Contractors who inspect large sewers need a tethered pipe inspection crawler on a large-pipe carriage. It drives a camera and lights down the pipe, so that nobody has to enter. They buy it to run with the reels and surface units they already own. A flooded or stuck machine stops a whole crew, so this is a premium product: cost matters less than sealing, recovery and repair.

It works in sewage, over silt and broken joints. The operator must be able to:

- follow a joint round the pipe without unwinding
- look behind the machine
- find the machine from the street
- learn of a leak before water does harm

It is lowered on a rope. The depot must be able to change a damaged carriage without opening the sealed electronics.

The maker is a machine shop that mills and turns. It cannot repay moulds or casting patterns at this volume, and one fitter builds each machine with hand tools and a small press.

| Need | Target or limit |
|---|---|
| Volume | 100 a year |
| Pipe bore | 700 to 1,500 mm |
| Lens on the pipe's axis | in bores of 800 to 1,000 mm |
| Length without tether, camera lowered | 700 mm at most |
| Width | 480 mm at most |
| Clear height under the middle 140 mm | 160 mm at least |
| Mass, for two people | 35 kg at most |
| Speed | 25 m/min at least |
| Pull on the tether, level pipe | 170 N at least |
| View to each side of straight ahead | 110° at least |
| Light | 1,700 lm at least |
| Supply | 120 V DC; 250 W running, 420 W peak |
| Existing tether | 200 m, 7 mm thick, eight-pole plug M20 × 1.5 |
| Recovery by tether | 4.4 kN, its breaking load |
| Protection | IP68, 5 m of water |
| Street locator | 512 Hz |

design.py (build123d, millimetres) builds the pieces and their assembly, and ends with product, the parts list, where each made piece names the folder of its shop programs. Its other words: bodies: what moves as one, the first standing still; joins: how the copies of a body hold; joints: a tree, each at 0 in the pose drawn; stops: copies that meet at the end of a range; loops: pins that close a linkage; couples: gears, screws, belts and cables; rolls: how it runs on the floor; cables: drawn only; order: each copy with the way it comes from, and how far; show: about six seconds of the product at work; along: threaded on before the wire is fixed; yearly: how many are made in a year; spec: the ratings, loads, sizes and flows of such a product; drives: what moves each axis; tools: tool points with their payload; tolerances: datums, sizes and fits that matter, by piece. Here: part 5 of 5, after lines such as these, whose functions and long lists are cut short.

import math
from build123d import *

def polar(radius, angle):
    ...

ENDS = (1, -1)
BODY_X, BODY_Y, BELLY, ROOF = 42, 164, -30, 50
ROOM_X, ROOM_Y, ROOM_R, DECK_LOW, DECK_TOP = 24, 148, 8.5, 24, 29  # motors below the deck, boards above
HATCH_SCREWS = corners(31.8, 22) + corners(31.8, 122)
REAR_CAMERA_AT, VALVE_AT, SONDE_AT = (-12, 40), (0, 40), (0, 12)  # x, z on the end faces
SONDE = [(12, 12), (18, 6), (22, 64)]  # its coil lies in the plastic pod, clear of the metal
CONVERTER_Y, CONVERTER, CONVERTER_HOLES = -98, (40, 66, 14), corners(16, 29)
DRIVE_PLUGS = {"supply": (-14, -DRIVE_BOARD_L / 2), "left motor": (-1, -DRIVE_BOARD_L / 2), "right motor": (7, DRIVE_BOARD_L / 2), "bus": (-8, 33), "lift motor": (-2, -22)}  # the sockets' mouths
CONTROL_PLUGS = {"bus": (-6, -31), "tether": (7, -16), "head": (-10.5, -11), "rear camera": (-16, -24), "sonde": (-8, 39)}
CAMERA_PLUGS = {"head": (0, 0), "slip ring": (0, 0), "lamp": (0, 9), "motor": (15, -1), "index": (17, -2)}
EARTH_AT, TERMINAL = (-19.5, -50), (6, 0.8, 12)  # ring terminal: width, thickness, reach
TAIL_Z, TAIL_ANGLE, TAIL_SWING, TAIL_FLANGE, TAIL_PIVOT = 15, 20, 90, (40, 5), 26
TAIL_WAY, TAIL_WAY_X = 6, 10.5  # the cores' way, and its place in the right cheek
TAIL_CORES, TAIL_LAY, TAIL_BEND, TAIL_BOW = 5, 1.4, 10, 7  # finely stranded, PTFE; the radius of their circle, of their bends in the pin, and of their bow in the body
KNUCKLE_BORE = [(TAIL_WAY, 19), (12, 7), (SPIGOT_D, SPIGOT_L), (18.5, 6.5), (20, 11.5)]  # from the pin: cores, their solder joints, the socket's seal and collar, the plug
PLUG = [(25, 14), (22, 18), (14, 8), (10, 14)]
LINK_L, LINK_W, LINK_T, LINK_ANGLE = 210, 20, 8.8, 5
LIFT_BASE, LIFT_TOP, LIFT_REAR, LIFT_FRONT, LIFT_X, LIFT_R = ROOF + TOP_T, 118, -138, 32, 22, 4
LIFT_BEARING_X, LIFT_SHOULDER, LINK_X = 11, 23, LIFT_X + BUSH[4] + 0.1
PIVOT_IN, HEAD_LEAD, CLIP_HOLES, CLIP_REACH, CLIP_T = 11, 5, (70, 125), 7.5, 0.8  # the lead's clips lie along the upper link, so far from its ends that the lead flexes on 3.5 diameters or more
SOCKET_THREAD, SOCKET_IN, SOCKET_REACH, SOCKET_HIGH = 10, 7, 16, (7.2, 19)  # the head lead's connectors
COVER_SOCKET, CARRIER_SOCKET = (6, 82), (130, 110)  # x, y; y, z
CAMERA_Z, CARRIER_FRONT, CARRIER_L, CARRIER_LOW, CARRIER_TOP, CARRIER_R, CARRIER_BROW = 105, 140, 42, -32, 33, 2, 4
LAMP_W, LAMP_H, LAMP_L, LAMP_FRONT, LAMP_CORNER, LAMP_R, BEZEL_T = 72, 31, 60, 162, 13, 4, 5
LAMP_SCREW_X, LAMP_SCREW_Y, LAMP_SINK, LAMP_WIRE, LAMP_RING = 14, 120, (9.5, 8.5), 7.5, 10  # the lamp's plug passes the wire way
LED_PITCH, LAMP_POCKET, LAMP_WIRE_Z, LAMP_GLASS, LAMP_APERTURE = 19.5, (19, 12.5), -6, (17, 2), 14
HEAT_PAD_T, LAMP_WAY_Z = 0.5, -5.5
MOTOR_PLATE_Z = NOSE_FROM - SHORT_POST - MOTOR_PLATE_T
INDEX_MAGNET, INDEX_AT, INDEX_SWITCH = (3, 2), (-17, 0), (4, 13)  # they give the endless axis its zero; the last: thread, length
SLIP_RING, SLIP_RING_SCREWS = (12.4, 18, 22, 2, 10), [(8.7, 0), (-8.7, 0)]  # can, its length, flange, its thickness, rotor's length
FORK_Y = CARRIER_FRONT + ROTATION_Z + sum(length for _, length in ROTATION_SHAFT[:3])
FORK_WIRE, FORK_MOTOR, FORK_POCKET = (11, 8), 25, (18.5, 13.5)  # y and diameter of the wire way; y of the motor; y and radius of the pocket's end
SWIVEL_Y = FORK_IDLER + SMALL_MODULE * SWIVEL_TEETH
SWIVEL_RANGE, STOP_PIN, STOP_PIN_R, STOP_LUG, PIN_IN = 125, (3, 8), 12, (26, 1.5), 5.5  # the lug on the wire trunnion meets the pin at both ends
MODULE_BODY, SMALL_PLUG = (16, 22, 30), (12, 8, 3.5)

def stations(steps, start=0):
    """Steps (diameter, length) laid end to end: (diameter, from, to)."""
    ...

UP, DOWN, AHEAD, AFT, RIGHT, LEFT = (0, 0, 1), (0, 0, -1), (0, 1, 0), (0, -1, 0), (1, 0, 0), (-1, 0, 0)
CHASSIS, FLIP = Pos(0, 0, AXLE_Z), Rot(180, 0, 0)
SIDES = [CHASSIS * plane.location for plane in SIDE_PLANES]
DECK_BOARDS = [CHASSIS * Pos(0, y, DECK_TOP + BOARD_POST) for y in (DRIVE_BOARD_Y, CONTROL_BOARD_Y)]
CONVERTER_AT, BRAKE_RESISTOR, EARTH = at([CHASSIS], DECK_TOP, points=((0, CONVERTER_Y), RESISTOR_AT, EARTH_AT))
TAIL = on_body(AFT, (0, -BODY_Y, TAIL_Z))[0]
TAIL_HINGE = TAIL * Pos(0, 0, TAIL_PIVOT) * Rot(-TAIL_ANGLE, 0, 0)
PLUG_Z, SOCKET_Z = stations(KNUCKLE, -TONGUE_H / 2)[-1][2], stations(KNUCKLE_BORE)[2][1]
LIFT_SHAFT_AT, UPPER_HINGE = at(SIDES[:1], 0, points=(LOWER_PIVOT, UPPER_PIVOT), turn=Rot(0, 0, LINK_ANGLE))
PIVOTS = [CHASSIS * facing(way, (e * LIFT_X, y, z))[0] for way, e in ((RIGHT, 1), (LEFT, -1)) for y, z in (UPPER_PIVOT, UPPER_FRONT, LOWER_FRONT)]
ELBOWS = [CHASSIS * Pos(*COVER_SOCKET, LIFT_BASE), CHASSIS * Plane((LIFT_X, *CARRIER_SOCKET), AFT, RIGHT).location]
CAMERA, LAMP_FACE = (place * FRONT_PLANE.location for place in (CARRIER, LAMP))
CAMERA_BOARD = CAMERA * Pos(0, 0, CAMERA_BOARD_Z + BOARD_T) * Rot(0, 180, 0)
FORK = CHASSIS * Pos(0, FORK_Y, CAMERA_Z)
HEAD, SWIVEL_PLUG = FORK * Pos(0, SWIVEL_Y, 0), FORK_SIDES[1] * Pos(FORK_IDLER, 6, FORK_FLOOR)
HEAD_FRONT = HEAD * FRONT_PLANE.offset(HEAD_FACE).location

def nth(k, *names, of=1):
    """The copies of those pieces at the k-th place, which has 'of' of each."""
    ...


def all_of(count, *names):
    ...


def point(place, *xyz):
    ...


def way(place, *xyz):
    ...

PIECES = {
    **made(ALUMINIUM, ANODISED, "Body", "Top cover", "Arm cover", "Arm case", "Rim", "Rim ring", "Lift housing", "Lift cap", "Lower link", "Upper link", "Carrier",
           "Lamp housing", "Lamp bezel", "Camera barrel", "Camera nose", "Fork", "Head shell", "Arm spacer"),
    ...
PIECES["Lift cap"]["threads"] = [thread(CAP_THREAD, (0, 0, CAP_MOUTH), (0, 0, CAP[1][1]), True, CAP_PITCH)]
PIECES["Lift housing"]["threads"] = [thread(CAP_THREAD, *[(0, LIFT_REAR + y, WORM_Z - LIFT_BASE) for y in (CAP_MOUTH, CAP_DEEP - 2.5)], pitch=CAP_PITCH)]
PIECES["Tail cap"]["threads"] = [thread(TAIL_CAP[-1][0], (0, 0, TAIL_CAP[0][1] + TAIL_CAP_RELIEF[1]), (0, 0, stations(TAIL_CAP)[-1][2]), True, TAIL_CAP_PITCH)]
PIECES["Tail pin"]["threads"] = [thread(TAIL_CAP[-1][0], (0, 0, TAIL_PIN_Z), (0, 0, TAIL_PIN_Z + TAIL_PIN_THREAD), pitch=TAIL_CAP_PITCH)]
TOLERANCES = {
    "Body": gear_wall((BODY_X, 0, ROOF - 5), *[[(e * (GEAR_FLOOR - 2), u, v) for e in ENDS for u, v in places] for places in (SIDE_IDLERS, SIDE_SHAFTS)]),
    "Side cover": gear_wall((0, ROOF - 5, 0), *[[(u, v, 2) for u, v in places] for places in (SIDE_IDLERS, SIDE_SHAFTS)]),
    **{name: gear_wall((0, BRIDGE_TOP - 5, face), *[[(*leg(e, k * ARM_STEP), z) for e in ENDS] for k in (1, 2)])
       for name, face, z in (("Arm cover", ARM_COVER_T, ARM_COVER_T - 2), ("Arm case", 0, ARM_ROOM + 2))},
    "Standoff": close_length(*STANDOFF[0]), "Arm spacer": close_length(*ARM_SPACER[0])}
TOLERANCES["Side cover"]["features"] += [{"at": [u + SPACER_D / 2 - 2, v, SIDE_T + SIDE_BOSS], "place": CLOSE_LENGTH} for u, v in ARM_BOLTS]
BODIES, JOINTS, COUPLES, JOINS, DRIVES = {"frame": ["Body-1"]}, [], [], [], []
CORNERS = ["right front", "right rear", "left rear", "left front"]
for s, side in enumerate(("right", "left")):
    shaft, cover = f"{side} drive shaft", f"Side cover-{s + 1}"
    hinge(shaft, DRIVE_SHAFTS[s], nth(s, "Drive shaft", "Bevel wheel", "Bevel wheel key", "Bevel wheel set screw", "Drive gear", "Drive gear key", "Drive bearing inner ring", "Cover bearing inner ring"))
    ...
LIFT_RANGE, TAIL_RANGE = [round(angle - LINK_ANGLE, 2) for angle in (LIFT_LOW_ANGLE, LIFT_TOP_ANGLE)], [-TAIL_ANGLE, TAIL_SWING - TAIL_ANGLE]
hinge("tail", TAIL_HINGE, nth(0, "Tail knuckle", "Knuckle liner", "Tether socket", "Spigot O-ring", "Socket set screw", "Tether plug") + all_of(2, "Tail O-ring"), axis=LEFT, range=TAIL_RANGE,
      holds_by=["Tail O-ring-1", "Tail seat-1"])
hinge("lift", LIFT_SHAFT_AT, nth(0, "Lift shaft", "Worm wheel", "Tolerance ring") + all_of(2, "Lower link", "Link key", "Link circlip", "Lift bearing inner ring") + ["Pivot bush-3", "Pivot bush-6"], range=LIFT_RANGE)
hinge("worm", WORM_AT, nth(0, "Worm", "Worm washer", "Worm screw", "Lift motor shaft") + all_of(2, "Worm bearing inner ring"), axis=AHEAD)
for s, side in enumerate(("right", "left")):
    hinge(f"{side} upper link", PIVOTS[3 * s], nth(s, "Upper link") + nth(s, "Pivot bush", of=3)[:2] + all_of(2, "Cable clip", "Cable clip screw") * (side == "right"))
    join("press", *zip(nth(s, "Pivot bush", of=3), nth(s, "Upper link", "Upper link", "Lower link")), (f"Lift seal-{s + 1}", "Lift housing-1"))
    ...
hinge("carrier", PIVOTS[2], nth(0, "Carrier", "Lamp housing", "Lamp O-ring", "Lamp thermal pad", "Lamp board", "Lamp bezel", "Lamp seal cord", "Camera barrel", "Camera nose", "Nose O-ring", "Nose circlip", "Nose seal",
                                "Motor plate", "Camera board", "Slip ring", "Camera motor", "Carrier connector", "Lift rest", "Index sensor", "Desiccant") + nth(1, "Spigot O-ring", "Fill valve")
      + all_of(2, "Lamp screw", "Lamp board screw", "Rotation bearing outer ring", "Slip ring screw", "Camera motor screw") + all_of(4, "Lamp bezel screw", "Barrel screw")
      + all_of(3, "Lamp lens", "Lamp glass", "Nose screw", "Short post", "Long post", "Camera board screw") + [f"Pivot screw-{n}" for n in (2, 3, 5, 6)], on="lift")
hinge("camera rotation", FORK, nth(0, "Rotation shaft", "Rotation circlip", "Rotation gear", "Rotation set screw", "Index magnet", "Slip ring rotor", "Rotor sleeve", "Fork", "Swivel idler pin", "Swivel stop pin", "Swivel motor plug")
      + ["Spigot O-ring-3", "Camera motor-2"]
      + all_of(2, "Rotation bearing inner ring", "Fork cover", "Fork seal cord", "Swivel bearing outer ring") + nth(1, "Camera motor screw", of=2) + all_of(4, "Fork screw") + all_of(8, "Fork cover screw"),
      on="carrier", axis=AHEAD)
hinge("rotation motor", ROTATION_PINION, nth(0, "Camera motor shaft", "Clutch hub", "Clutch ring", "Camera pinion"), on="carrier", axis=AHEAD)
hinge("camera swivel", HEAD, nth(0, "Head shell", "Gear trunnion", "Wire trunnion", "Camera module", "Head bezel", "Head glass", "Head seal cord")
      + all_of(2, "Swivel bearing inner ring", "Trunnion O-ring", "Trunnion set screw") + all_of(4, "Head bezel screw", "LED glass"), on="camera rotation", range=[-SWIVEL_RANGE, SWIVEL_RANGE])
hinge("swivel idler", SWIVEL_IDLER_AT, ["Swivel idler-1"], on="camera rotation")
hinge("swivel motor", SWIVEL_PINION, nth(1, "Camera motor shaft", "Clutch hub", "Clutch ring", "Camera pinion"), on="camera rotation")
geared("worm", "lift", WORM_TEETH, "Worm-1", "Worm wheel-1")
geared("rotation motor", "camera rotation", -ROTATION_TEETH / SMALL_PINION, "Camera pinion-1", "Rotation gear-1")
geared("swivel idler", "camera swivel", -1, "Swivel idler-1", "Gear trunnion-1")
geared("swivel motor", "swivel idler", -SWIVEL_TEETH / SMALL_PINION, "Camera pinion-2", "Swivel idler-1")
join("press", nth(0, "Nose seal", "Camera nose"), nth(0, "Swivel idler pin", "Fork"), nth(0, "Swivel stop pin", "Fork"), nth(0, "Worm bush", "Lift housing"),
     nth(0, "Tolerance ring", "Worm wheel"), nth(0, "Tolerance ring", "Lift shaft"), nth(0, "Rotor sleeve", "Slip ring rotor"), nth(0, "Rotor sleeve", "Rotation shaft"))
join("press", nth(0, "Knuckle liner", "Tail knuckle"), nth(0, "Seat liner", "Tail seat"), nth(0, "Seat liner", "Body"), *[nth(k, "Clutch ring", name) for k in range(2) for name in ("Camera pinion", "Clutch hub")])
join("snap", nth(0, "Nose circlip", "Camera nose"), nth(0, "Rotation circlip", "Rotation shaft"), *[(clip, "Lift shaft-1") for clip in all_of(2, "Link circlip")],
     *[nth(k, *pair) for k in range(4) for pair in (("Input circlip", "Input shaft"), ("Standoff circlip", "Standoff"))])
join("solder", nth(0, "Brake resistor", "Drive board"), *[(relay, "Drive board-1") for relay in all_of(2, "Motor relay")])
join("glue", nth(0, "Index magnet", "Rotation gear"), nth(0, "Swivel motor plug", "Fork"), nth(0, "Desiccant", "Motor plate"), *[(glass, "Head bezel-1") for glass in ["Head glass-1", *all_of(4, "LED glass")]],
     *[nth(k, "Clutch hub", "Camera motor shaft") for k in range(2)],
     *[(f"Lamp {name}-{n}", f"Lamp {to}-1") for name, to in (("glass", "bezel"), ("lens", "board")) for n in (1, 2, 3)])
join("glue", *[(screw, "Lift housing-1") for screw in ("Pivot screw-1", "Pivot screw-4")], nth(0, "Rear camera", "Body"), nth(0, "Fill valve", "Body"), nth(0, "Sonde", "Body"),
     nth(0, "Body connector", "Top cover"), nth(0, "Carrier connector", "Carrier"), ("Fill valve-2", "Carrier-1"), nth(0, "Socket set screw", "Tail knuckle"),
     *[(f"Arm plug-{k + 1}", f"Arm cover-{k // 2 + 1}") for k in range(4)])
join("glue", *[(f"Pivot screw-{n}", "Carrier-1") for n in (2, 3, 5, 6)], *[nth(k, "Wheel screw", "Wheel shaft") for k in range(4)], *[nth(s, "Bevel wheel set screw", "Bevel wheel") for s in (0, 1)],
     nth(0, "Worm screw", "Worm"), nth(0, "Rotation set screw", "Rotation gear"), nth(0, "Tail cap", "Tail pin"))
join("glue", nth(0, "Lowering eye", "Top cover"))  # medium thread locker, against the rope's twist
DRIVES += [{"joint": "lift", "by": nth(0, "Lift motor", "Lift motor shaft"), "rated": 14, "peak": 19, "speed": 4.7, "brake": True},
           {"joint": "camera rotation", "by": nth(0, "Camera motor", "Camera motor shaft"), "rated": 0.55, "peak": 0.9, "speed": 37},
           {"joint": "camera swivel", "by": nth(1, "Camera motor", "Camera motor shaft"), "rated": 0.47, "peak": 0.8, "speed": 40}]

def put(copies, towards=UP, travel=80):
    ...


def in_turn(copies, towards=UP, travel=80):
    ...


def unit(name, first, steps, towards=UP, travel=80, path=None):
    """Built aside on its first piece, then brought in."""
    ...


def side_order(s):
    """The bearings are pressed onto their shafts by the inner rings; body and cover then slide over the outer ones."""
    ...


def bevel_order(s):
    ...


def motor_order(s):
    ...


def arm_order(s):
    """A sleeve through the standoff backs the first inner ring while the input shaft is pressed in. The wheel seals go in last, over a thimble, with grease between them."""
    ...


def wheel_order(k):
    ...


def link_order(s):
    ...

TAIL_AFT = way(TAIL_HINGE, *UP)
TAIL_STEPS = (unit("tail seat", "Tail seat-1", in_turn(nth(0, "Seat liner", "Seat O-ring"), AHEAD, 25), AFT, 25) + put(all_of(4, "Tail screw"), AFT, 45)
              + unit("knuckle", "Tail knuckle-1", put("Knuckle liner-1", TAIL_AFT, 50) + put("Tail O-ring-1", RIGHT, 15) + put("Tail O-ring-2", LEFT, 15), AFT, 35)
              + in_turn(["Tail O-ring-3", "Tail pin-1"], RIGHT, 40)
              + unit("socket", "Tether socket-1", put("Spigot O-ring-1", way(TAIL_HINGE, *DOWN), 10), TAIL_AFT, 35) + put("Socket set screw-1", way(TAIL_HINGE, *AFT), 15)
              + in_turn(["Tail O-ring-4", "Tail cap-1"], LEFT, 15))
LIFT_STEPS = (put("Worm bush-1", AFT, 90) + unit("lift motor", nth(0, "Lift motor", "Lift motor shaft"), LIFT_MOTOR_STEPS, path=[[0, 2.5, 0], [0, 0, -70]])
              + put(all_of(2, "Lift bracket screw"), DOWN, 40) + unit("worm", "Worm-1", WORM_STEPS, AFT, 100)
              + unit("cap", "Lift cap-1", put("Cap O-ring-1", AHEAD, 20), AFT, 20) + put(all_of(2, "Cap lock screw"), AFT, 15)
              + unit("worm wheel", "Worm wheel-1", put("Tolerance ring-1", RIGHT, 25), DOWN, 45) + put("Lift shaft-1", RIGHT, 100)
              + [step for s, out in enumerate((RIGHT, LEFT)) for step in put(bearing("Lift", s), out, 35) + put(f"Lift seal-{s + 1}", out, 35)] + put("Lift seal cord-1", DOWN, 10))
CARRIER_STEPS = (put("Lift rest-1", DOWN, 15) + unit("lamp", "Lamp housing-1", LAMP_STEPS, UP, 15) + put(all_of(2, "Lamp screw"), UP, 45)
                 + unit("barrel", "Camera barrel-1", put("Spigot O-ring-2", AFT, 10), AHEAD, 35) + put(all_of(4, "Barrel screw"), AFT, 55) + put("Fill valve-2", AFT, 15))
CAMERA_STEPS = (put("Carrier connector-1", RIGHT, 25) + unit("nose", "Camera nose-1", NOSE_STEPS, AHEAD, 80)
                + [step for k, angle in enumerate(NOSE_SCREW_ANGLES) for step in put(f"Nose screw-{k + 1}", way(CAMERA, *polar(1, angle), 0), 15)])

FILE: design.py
# The lift motor is plugged through the top cover's window while its housing lies beside the body; its lead coils up under the motor as the housing goes on.
ORDER = ([{"put": ["Body-1"]}] + side_order(0) + side_order(1) + bevel_order(0) + bevel_order(1) + motor_order(0) + motor_order(1)
         + put("Rear camera-1", AFT, 30) + in_turn(nth(0, "Fill valve", "Sonde"), AHEAD, 20) + TAIL_STEPS
         + unit("bottom cover", "Bottom cover-1", put("Body seal cord-2", UP, 10), DOWN, 15) + put(all_of(len(HATCH_SCREWS), "Bottom cover screw"), DOWN, 15)
         + put("Converter-1", UP, 30) + put(all_of(4, "Converter screw"), UP, 35) + put(nth(0, "Brake resistor", "Earth terminal"), UP, 30) + put(nth(0, "Resistor screw", "Earth screw"), UP, 35)
         + put(all_of(8, "Board post"), UP, 35) + unit("drive board", "Drive board-1", put(all_of(2, "Motor relay"), UP, 15), UP, 25) + put("Control board-1", UP, 25) + put(all_of(8, "Board screw"), UP, 25)
         + unit("top cover", "Top cover-1", put("Body seal cord-1", DOWN, 10) + in_turn(nth(0, "Body connector", "Lowering eye"), UP, 15), UP, 15) + put(all_of(4, "Top cover screw"), UP, 25)
         + unit("lift drive", "Lift housing-1", LIFT_STEPS, UP, 30) + put(all_of(4, "Lift housing screw"), UP, 85)
         + link_order(0) + unit("camera head", "Carrier-1", CARRIER_STEPS, AHEAD, 90) + put(["Pivot screw-2", "Pivot screw-3"], RIGHT, 30)
         + link_order(1) + put(["Pivot screw-5", "Pivot screw-6"], LEFT, 30) + CAMERA_STEPS + put(all_of(2, "Cable clip"), RIGHT, 15) + put(all_of(2, "Cable clip screw"), RIGHT, 15)
         + arm_order(0) + arm_order(1) + put("Cross plate-1", DOWN, 140)
         + [step for s in (0, 1) for step in put(f"Plate shim-{s + 1}", DOWN, 25) + put(nth(s, "Cross plate bolt", of=2), way(SIDES[s], *UP), 50) + put(nth(s, "Cross plate nut", of=2), way(SIDES[s], *DOWN), 15)]
         + [step for k in range(4) for step in wheel_order(k)] + put("Tether plug-1", TAIL_AFT, 20))


def lead(d, finish, *stops):
    """A cable through stops (body, place, way); where no way is given, it runs from the stop before towards the next."""
    places = [Vector(place) for _, place, _ in stops]
    ways = [(c - a).normalized() for a, c in zip(places, places[2:])]
    ways = [(places[1] - places[0]).normalized(), *ways, (places[-1] - places[-2]).normalized()]
    return {"d": d, "finish": finish, "through": [[body, list(place), given or [round(v, 3) for v in along]] for (body, place, given), along in zip(stops, ways)]}


def via(body, place, *points, towards=None):
    return [(body, point(place, *xyz), towards and way(place, *towards)) for xyz in points]


def inside(*points):
    return via("frame", CHASSIS, *points)


def plugged(board, name, z=5.4, towards=0, aside=0):
    """The last points of a lead that ends in that socket of a deck board, coming from aft (-1) or from ahead (1)."""
    x, y = (DRIVE_PLUGS, CONTROL_PLUGS)[board][name]
    return via("frame", DECK_BOARDS[board], (x + aside, y + 4 * towards, z + 4 * (not towards)), (x + aside, y - 3 * towards, z))


def from_tail(k):
    """The k-th core from its solder cup, through pin and cheek, and up through the deck's rear window. Nothing grips it: it slides 3 over the swing, which the bow takes up."""
    (x, y), reach, wall = polar(TAIL_LAY, 90 + 360 * k / TAIL_CORES), math.sqrt(TAIL_WAY_X * (TAIL_BEND - TAIL_WAY_X / 4)), ROOM_Y - BODY_Y
    stops = via("tail", TAIL_HINGE, (1.5 * x, 1.5 * y, SOCKET_Z), (x, y, KNUCKLE_BORE[0][1]), (x, y, reach), towards=DOWN) + via("frame", TAIL, (TAIL_WAY_X + x, y, TAIL_PIVOT - reach), towards=DOWN)
    return stops + [stop for angle in (0, 45, 90) for stop in via("frame", TAIL * Pos(TAIL_WAY_X, TAIL_BOW, wall) * Rot(angle, 0, 0), (x, y - TAIL_BOW, 0), towards=DOWN)]


def coiled(place, radius, start, sweep, z0, z1, body="carrier"):
    """A service loop round that place's z."""
    count = round(abs(sweep) / 45)
    return via(body, place, *[(*polar(radius, start + sweep * k / count), z0 + (z1 - z0) * k / count) for k in range(count + 1)])


def from_rotor(z):
    return via("camera rotation", FORK, (0, CARRIER_FRONT + MOTOR_PLATE_Z + SLIP_RING[4] - FORK_Y, z), (0, 3, z), (-3, 9, z), (-9, FORK_WIRE[0], z), (-26, FORK_WIRE[0], z))


PLUG_END, BLACK, GREY = PLUG_Z + stations(PLUG)[-1][2], "black rubber", "grey plastic"
LAMP_WIRE_UP, LAMP_WIRE_BACK = CARRIER_TOP + LAMP_H / 2 + LAMP_WAY_Z, LAMP_SCREW_Y - CARRIER_FRONT
# Supply rails
#   120 V, 3.5 A    from the surface unit, which makes up the tether's drop; its emergency stop cuts this rail and so all drives.
#                   The rail floats; the body is bonded to the tether's screen, and an insulation monitor at the surface trips on a first leak
#   24 V, 21 A      from the converter; all loads at their peak take 15.9 A. Fuses on the drive board: 8 A for each side, 3 A for lift and bus.
#                   Above 27 V a chopper gives up to 150 W to the brake resistor, also in a tow with the power on.
#                   An ideal diode at the drive board's input keeps the motors' voltage off the converter and the relays' coils
#   12 V, 2.3 A     from the control board's step-down converter: head lead, rear camera and its LEDs, sonde
#   3.3 V, 0.1 A    on three boards, for processor, CAN transceiver and encoders; a watchdog stops the motors without CAN
# Loads
#   traction motors, 4 A, peak 7 A each, and their encoders    two BTN8982 each on the drive board, by the motor leads
#   motor relays, 0.05 A, both coils in series                 drive board, ahead of the ideal diode; at rest each parts its motor from the bridge and shorts it
#   lift motor, 0.3 A, limited to 0.4 A, and its encoder       DRV8871 on the drive board, by the lift lead; the worm holds the lift
#   camera motors, 0.15 A, encoders, index, pressure sensor    TB6612 and processor on the camera board; the swivel's by the slip ring
#   camera module, 0.17 A; lamp, 1.35 A                        camera board: supply, video and serial line by the slip ring; by its switch and the lamp lead
#   tilt sensor, 30 bar pressure sensor, rear camera, sonde    control board, which also drives the tether's balanced video pair
#   the rear camera's LEDs, 0.08 A                             dimmed by a switch on the control board, by the rear camera's lead
# The CAN bus ends in 120 ohms at the surface unit and on the camera board. Fuses and 44 V clamps guard all four signal cores of the tether;
# behind them the CAN transceivers bear 60 V, and the video driver has a current blocker and rail diodes in each core.
# Body and camera are two air spaces. Each is filled with dry nitrogen at its own valve, to 1.5 and 1 bar, and its own sensor reports a leak.
# At power-up, and after a clutch has slipped, the rotation runs to its index; swivel and lift run at low current to a stop, which their encoders see as a stall.
# A snagged tether rears the crawler at 245 N, 13.5 N m a side. So the two sides' forward torques together are held to 22 N m,
# the peak being left for one side, for turning and for backing, and the tilt sensor cuts forward drive at 35 degrees nose up.
CABLES = [
    lead(7, "#c8601e plastic", *via("tail", TAIL_HINGE, (0, 0, PLUG_END), (0, 0, PLUG_END + 20), (0, 12, 222), (0, 42, 404), (0, 90, 580))),  # tether
    *[lead(1.4, colour, *from_tail(k), *via("frame", CONVERTER_AT, (x, -CONVERTER[1] / 2, 8), towards=AHEAD)) for k, x, colour in ((0, 10.5, "red plastic"), (1, 7.5, BLACK))],  # 120 V
    *[lead(1.6, GREY, *from_tail(k), *inside((11.5, y, 36), (11 + x, -128, 46), (6 + x, -70, 46.5), (8 + x, -50, 48.3), (8 + x, 10, 48.3), (15 + x, 34, 48.3), (15 + x, 50, 48), (8.5 + x, 63, 42)),
           *plugged(1, "tether", 3.8, -1, x)) for k, x, y in ((3, 0.9, -142), (4, -0.9, -140))],  # the twisted pairs for CAN and video
    lead(1.4, "green-yellow plastic", *from_tail(2), *inside((3, -142, 31), (-6, -141.5, 31.5), (-16, -139, 31.5), (-22, -131, 31), (-22, -100, 30.5), (-22, -72, 30.5)),
         *via("frame", EARTH, (-1, -TERMINAL[2], 1.5))),  # earth
    lead(5, "red plastic", *via("frame", CONVERTER_AT, (DRIVE_PLUGS["supply"][0], CONVERTER[1] / 2, 10)), *plugged(0, "supply", towards=-1)),  # 24 V
    lead(3.5, BLACK, *inside((-9, -137, 10.7), (-10, -138, 22), (-10, -137, 38), (-9, -129, 46.5), (-2, -68, 46.5)), *plugged(0, "left motor", towards=-1)),
    lead(3.5, BLACK, *inside((11, 137, 10.7), (12, 138, 22), (12, 137.5, 36), (15, 126, 47), (16, 110, 47.5), (18, 86, 47.5), (11, 66, 46)), *plugged(0, "right motor", towards=1)),
    lead(3, GREY, *plugged(0, "bus", 6)[::-1], *inside((-8, 49, 48)), *plugged(1, "bus", 6)),
    lead(2.5, BLACK, *via("frame", CHASSIS, (0, 17.5, 88), towards=DOWN), *inside((-6, 10, 76)), *coiled(CHASSIS * Pos(0, -3), 11, 180, 720, 73, 64, "frame"),  # long enough to lay the lift housing aside
         *inside((-7.5, -12, 59.5)), *via("frame", DECK_BOARDS[0], *[(*DRIVE_PLUGS["lift motor"], z) for z in (10, 6)], towards=DOWN)),
    lead(2, BLACK, *inside((0, BODY_Y - SONDE[0][1], SONDE_AT[1]), (-1, 146, 14), (-5, 143, 23), (-8, 142, 33)), *plugged(1, "sonde", 3.8, 1)),
    lead(2, BLACK, *inside((-12, -146, 40), (-12.5, -141, 40.5), (-15, -128, 46.5), (-20, -70, 48.5), (-20, -10, 48.5), (-20, 25, 48.5), (-20, 40, 48.5)), *plugged(1, "rear camera", 3.8, -1)),
    lead(3, GREY, *inside((*COVER_SOCKET, LIFT_BASE - SOCKET_IN), (6, 86, 44.5), (7, 98, 45)), *coiled(CHASSIS * Pos(-3, 116), 11, 0, 180, 47.5, 47.5, "frame"),  # long enough to lay the top cover aside
         *inside((-12, 92, 47.5)), *plugged(1, "head", 6)),
    lead(HEAD_LEAD, BLACK, *via("frame", ELBOWS[0], (SOCKET_REACH, 0, SOCKET_HIGH[0]), (SOCKET_REACH + 2, 0, SOCKET_HIGH[0])),  # head lead, in a rolling loop
         *inside((38, 77, 64.5), (43, 64, 65), (43, -40, 65.5), (42, -60, 68), (40, -72, 82)),
         *via("right upper link", UPPER_HINGE, *[(x, -CLIP_REACH, LINK_X + LINK_T + CLIP_T + HEAD_LEAD / 2) for x in (CLIP_HOLES[0] - 22, *CLIP_HOLES, CLIP_HOLES[1] + 8)]),
         *via("carrier", ELBOWS[1], (SOCKET_REACH + 8, 0, SOCKET_HIGH[1]), (SOCKET_REACH, 0, SOCKET_HIGH[1]))),
    lead(3, GREY, *via("carrier", ELBOWS[1], (0, 0, -SOCKET_IN), (0, 0, -SOCKET_IN - 4)), *via("carrier", CAMERA, (-2.5, 1, -7), (0, -1, 2), (1.5, -2, 11), (7, -8, 14.5)),
         *coiled(CAMERA, 15, 0, 315, 14, 17.5), *via("carrier", CAMERA_BOARD, (-7, -1, 8.5), (0, 0, 5))),
    lead(2, "red plastic", *via("carrier", CAMERA_BOARD, (0, CAMERA_PLUGS["lamp"][1] + 2, 3.6), (1, 6, 4.2), (9, 3, 5.5)), *coiled(CAMERA, 20, 180, 270, 20, 13),  # lamp
         *via("carrier", CAMERA, (-7, 14, 13), (-3, 6, 13.5), (0, 3, 9), (0, 3, -13), (0, 9, LAMP_WIRE_BACK), (0, LAMP_WIRE_UP - 6, LAMP_WIRE_BACK), (0, LAMP_WIRE_UP, LAMP_WIRE_BACK + 6)),
         *via("carrier", LAMP_FACE, (0, LAMP_WIRE_Z, HEAT_PAD_T - LAMP_POCKET[1]))),
    *[lead(1.2, colour, *via("carrier", CAMERA_BOARD, (5 + k, -15 - k, 6), (12 + k, -10 - k, 5.5), *[(CAMERA_PLUGS["motor"][0] + k, CAMERA_PLUGS["motor"][1] - y, 3.6) for y in (4, 0)]))
      for k, colour in ((-0.7, "red plastic"), (0.7, BLACK))],  # rotation motor; its encoder's cores run beside these
    lead(1.6, GREY, *via("carrier", CAMERA, (*INDEX_AT, MOTOR_PLATE_Z - 4), (*INDEX_AT, MOTOR_PLATE_Z - 10)), *via("carrier", CAMERA_BOARD, (*CAMERA_PLUGS["index"], -8), (*CAMERA_PLUGS["index"], -2))),
    lead(3.5, GREY, *via("carrier", CAMERA_BOARD, (0, 0, -2)), *via("carrier", CAMERA, (0, 0, MOTOR_PLATE_Z - SLIP_RING[1] - SLIP_RING[3]))),  # to the slip ring
    lead(1.6, GREY, *from_rotor(1.2), *via("camera rotation", FORK, (-32, 17, 4), (-32.5, 40, 7), (-33.5, SWIVEL_Y - 14, 3), (-33.5, SWIVEL_Y - 6, 1), (-32, SWIVEL_Y - 1, 0)),  # camera module
         *via("camera swivel", HEAD, (-27, 0, 0), (-15, 0, 0), (-10.5, -3, 0), (-10, -10, 1)), *coiled(HEAD_FRONT, 9, 45, 270, -35, -36, "camera swivel"),
         *via("camera swivel", HEAD_FRONT, (7, -1.5, -33), (SMALL_PLUG[0] / 4, 0, -32))),
    *[lead(1.2, colour, *from_rotor(z), *via("camera rotation", FORK, (-32, 17, z - 4)), *via("camera rotation", SWIVEL_PLUG, (-14, 1 - z, 2), (-SMALL_PLUG[0] / 2, 1 - z, 2)))
      for z, colour in ((-0.5, "red plastic"), (-1.9, BLACK))],  # to the swivel motor's plug; the encoder's cores run beside these
    *[lead(1.2, colour, *via("camera rotation", SWIVEL_PLUG, (-SMALL_PLUG[0] / 2, z, 2), (-11, z, 2)), *via("camera rotation", FORK, (-26, FORK_MOTOR + 1, -3 - z), (-12, FORK_MOTOR, -3 - z)))
      for z, colour in ((-0.5, "red plastic"), (-1.9, BLACK))],  # and on to the motor
]

product = {
    "name": "Pipe inspection crawler on a large-pipe carriage",
    "yearly": 100,
    "pieces": PIECES,
    "tolerances": TOLERANCES,
    "bodies": BODIES,
    "joins": JOINS,
    "joints": JOINTS,
    "stops": [*[{"joint": "tail", "at": angle, "between": ["Tail knuckle-1", "Tail seat-1"]} for angle in TAIL_RANGE],
              *[{"joint": "camera swivel", "at": e * SWIVEL_RANGE, "between": ["Wire trunnion-1", "Swivel stop pin-1"]} for e in ENDS],
              {"joint": "lift", "at": LIFT_RANGE[0], "between": ["Lift rest-1", "Top cover-1"]}, {"joint": "lift", "at": LIFT_RANGE[1], "between": ["Lower link-1", "Upper link-1"]}],
    "loops": [{"between": [f"{side} upper link", "carrier"], "at": point(PIVOTS[k]), "axis": RIGHT} for side, k in (("right", 1), ("left", 4))],
    "couples": COUPLES,
    "drives": DRIVES,
    "rolls": {"along": AHEAD, "wheels": [[f"{corner} wheel", f"Tyre-{k + 1}"] for k, corner in enumerate(CORNERS)]},
    "tools": [{"on": "Head glass-1", "at": point(HEAD_FRONT, 0, 0, BEZEL_T), "payload_kg": 0.1}],  # the camera carries only mud
    "cables": CABLES,
    "order": ORDER,
    "show": [{"light": True, "seconds": 0.3}, {"move": {"roll": 400, "lift": 45}, "seconds": 2}, {"move": {"camera swivel": 90}, "seconds": 0.8},
             {"move": {"camera rotation": 360}, "seconds": 2, "steady": True}, {"move": {"camera swivel": 0, "lift": 0, "roll": 0}, "seconds": 1.5}],
    "spec": {"grams": 30000, "volts": 120, "watts": 250, "ip": 68,
             "loads": [{"on": "Tether plug-1", "newtons": 4400, "way": TAIL_AFT, "at": point(TAIL_HINGE, 0, 0, PLUG_Z)}, {"in": "Body-1", "bar": 1.5}, {"in": "Camera barrel-1", "bar": 1},
                       *[{"joint": f"{side} rear wheel", "newton_metres": 11} for side in ("right", "left")]]},
}
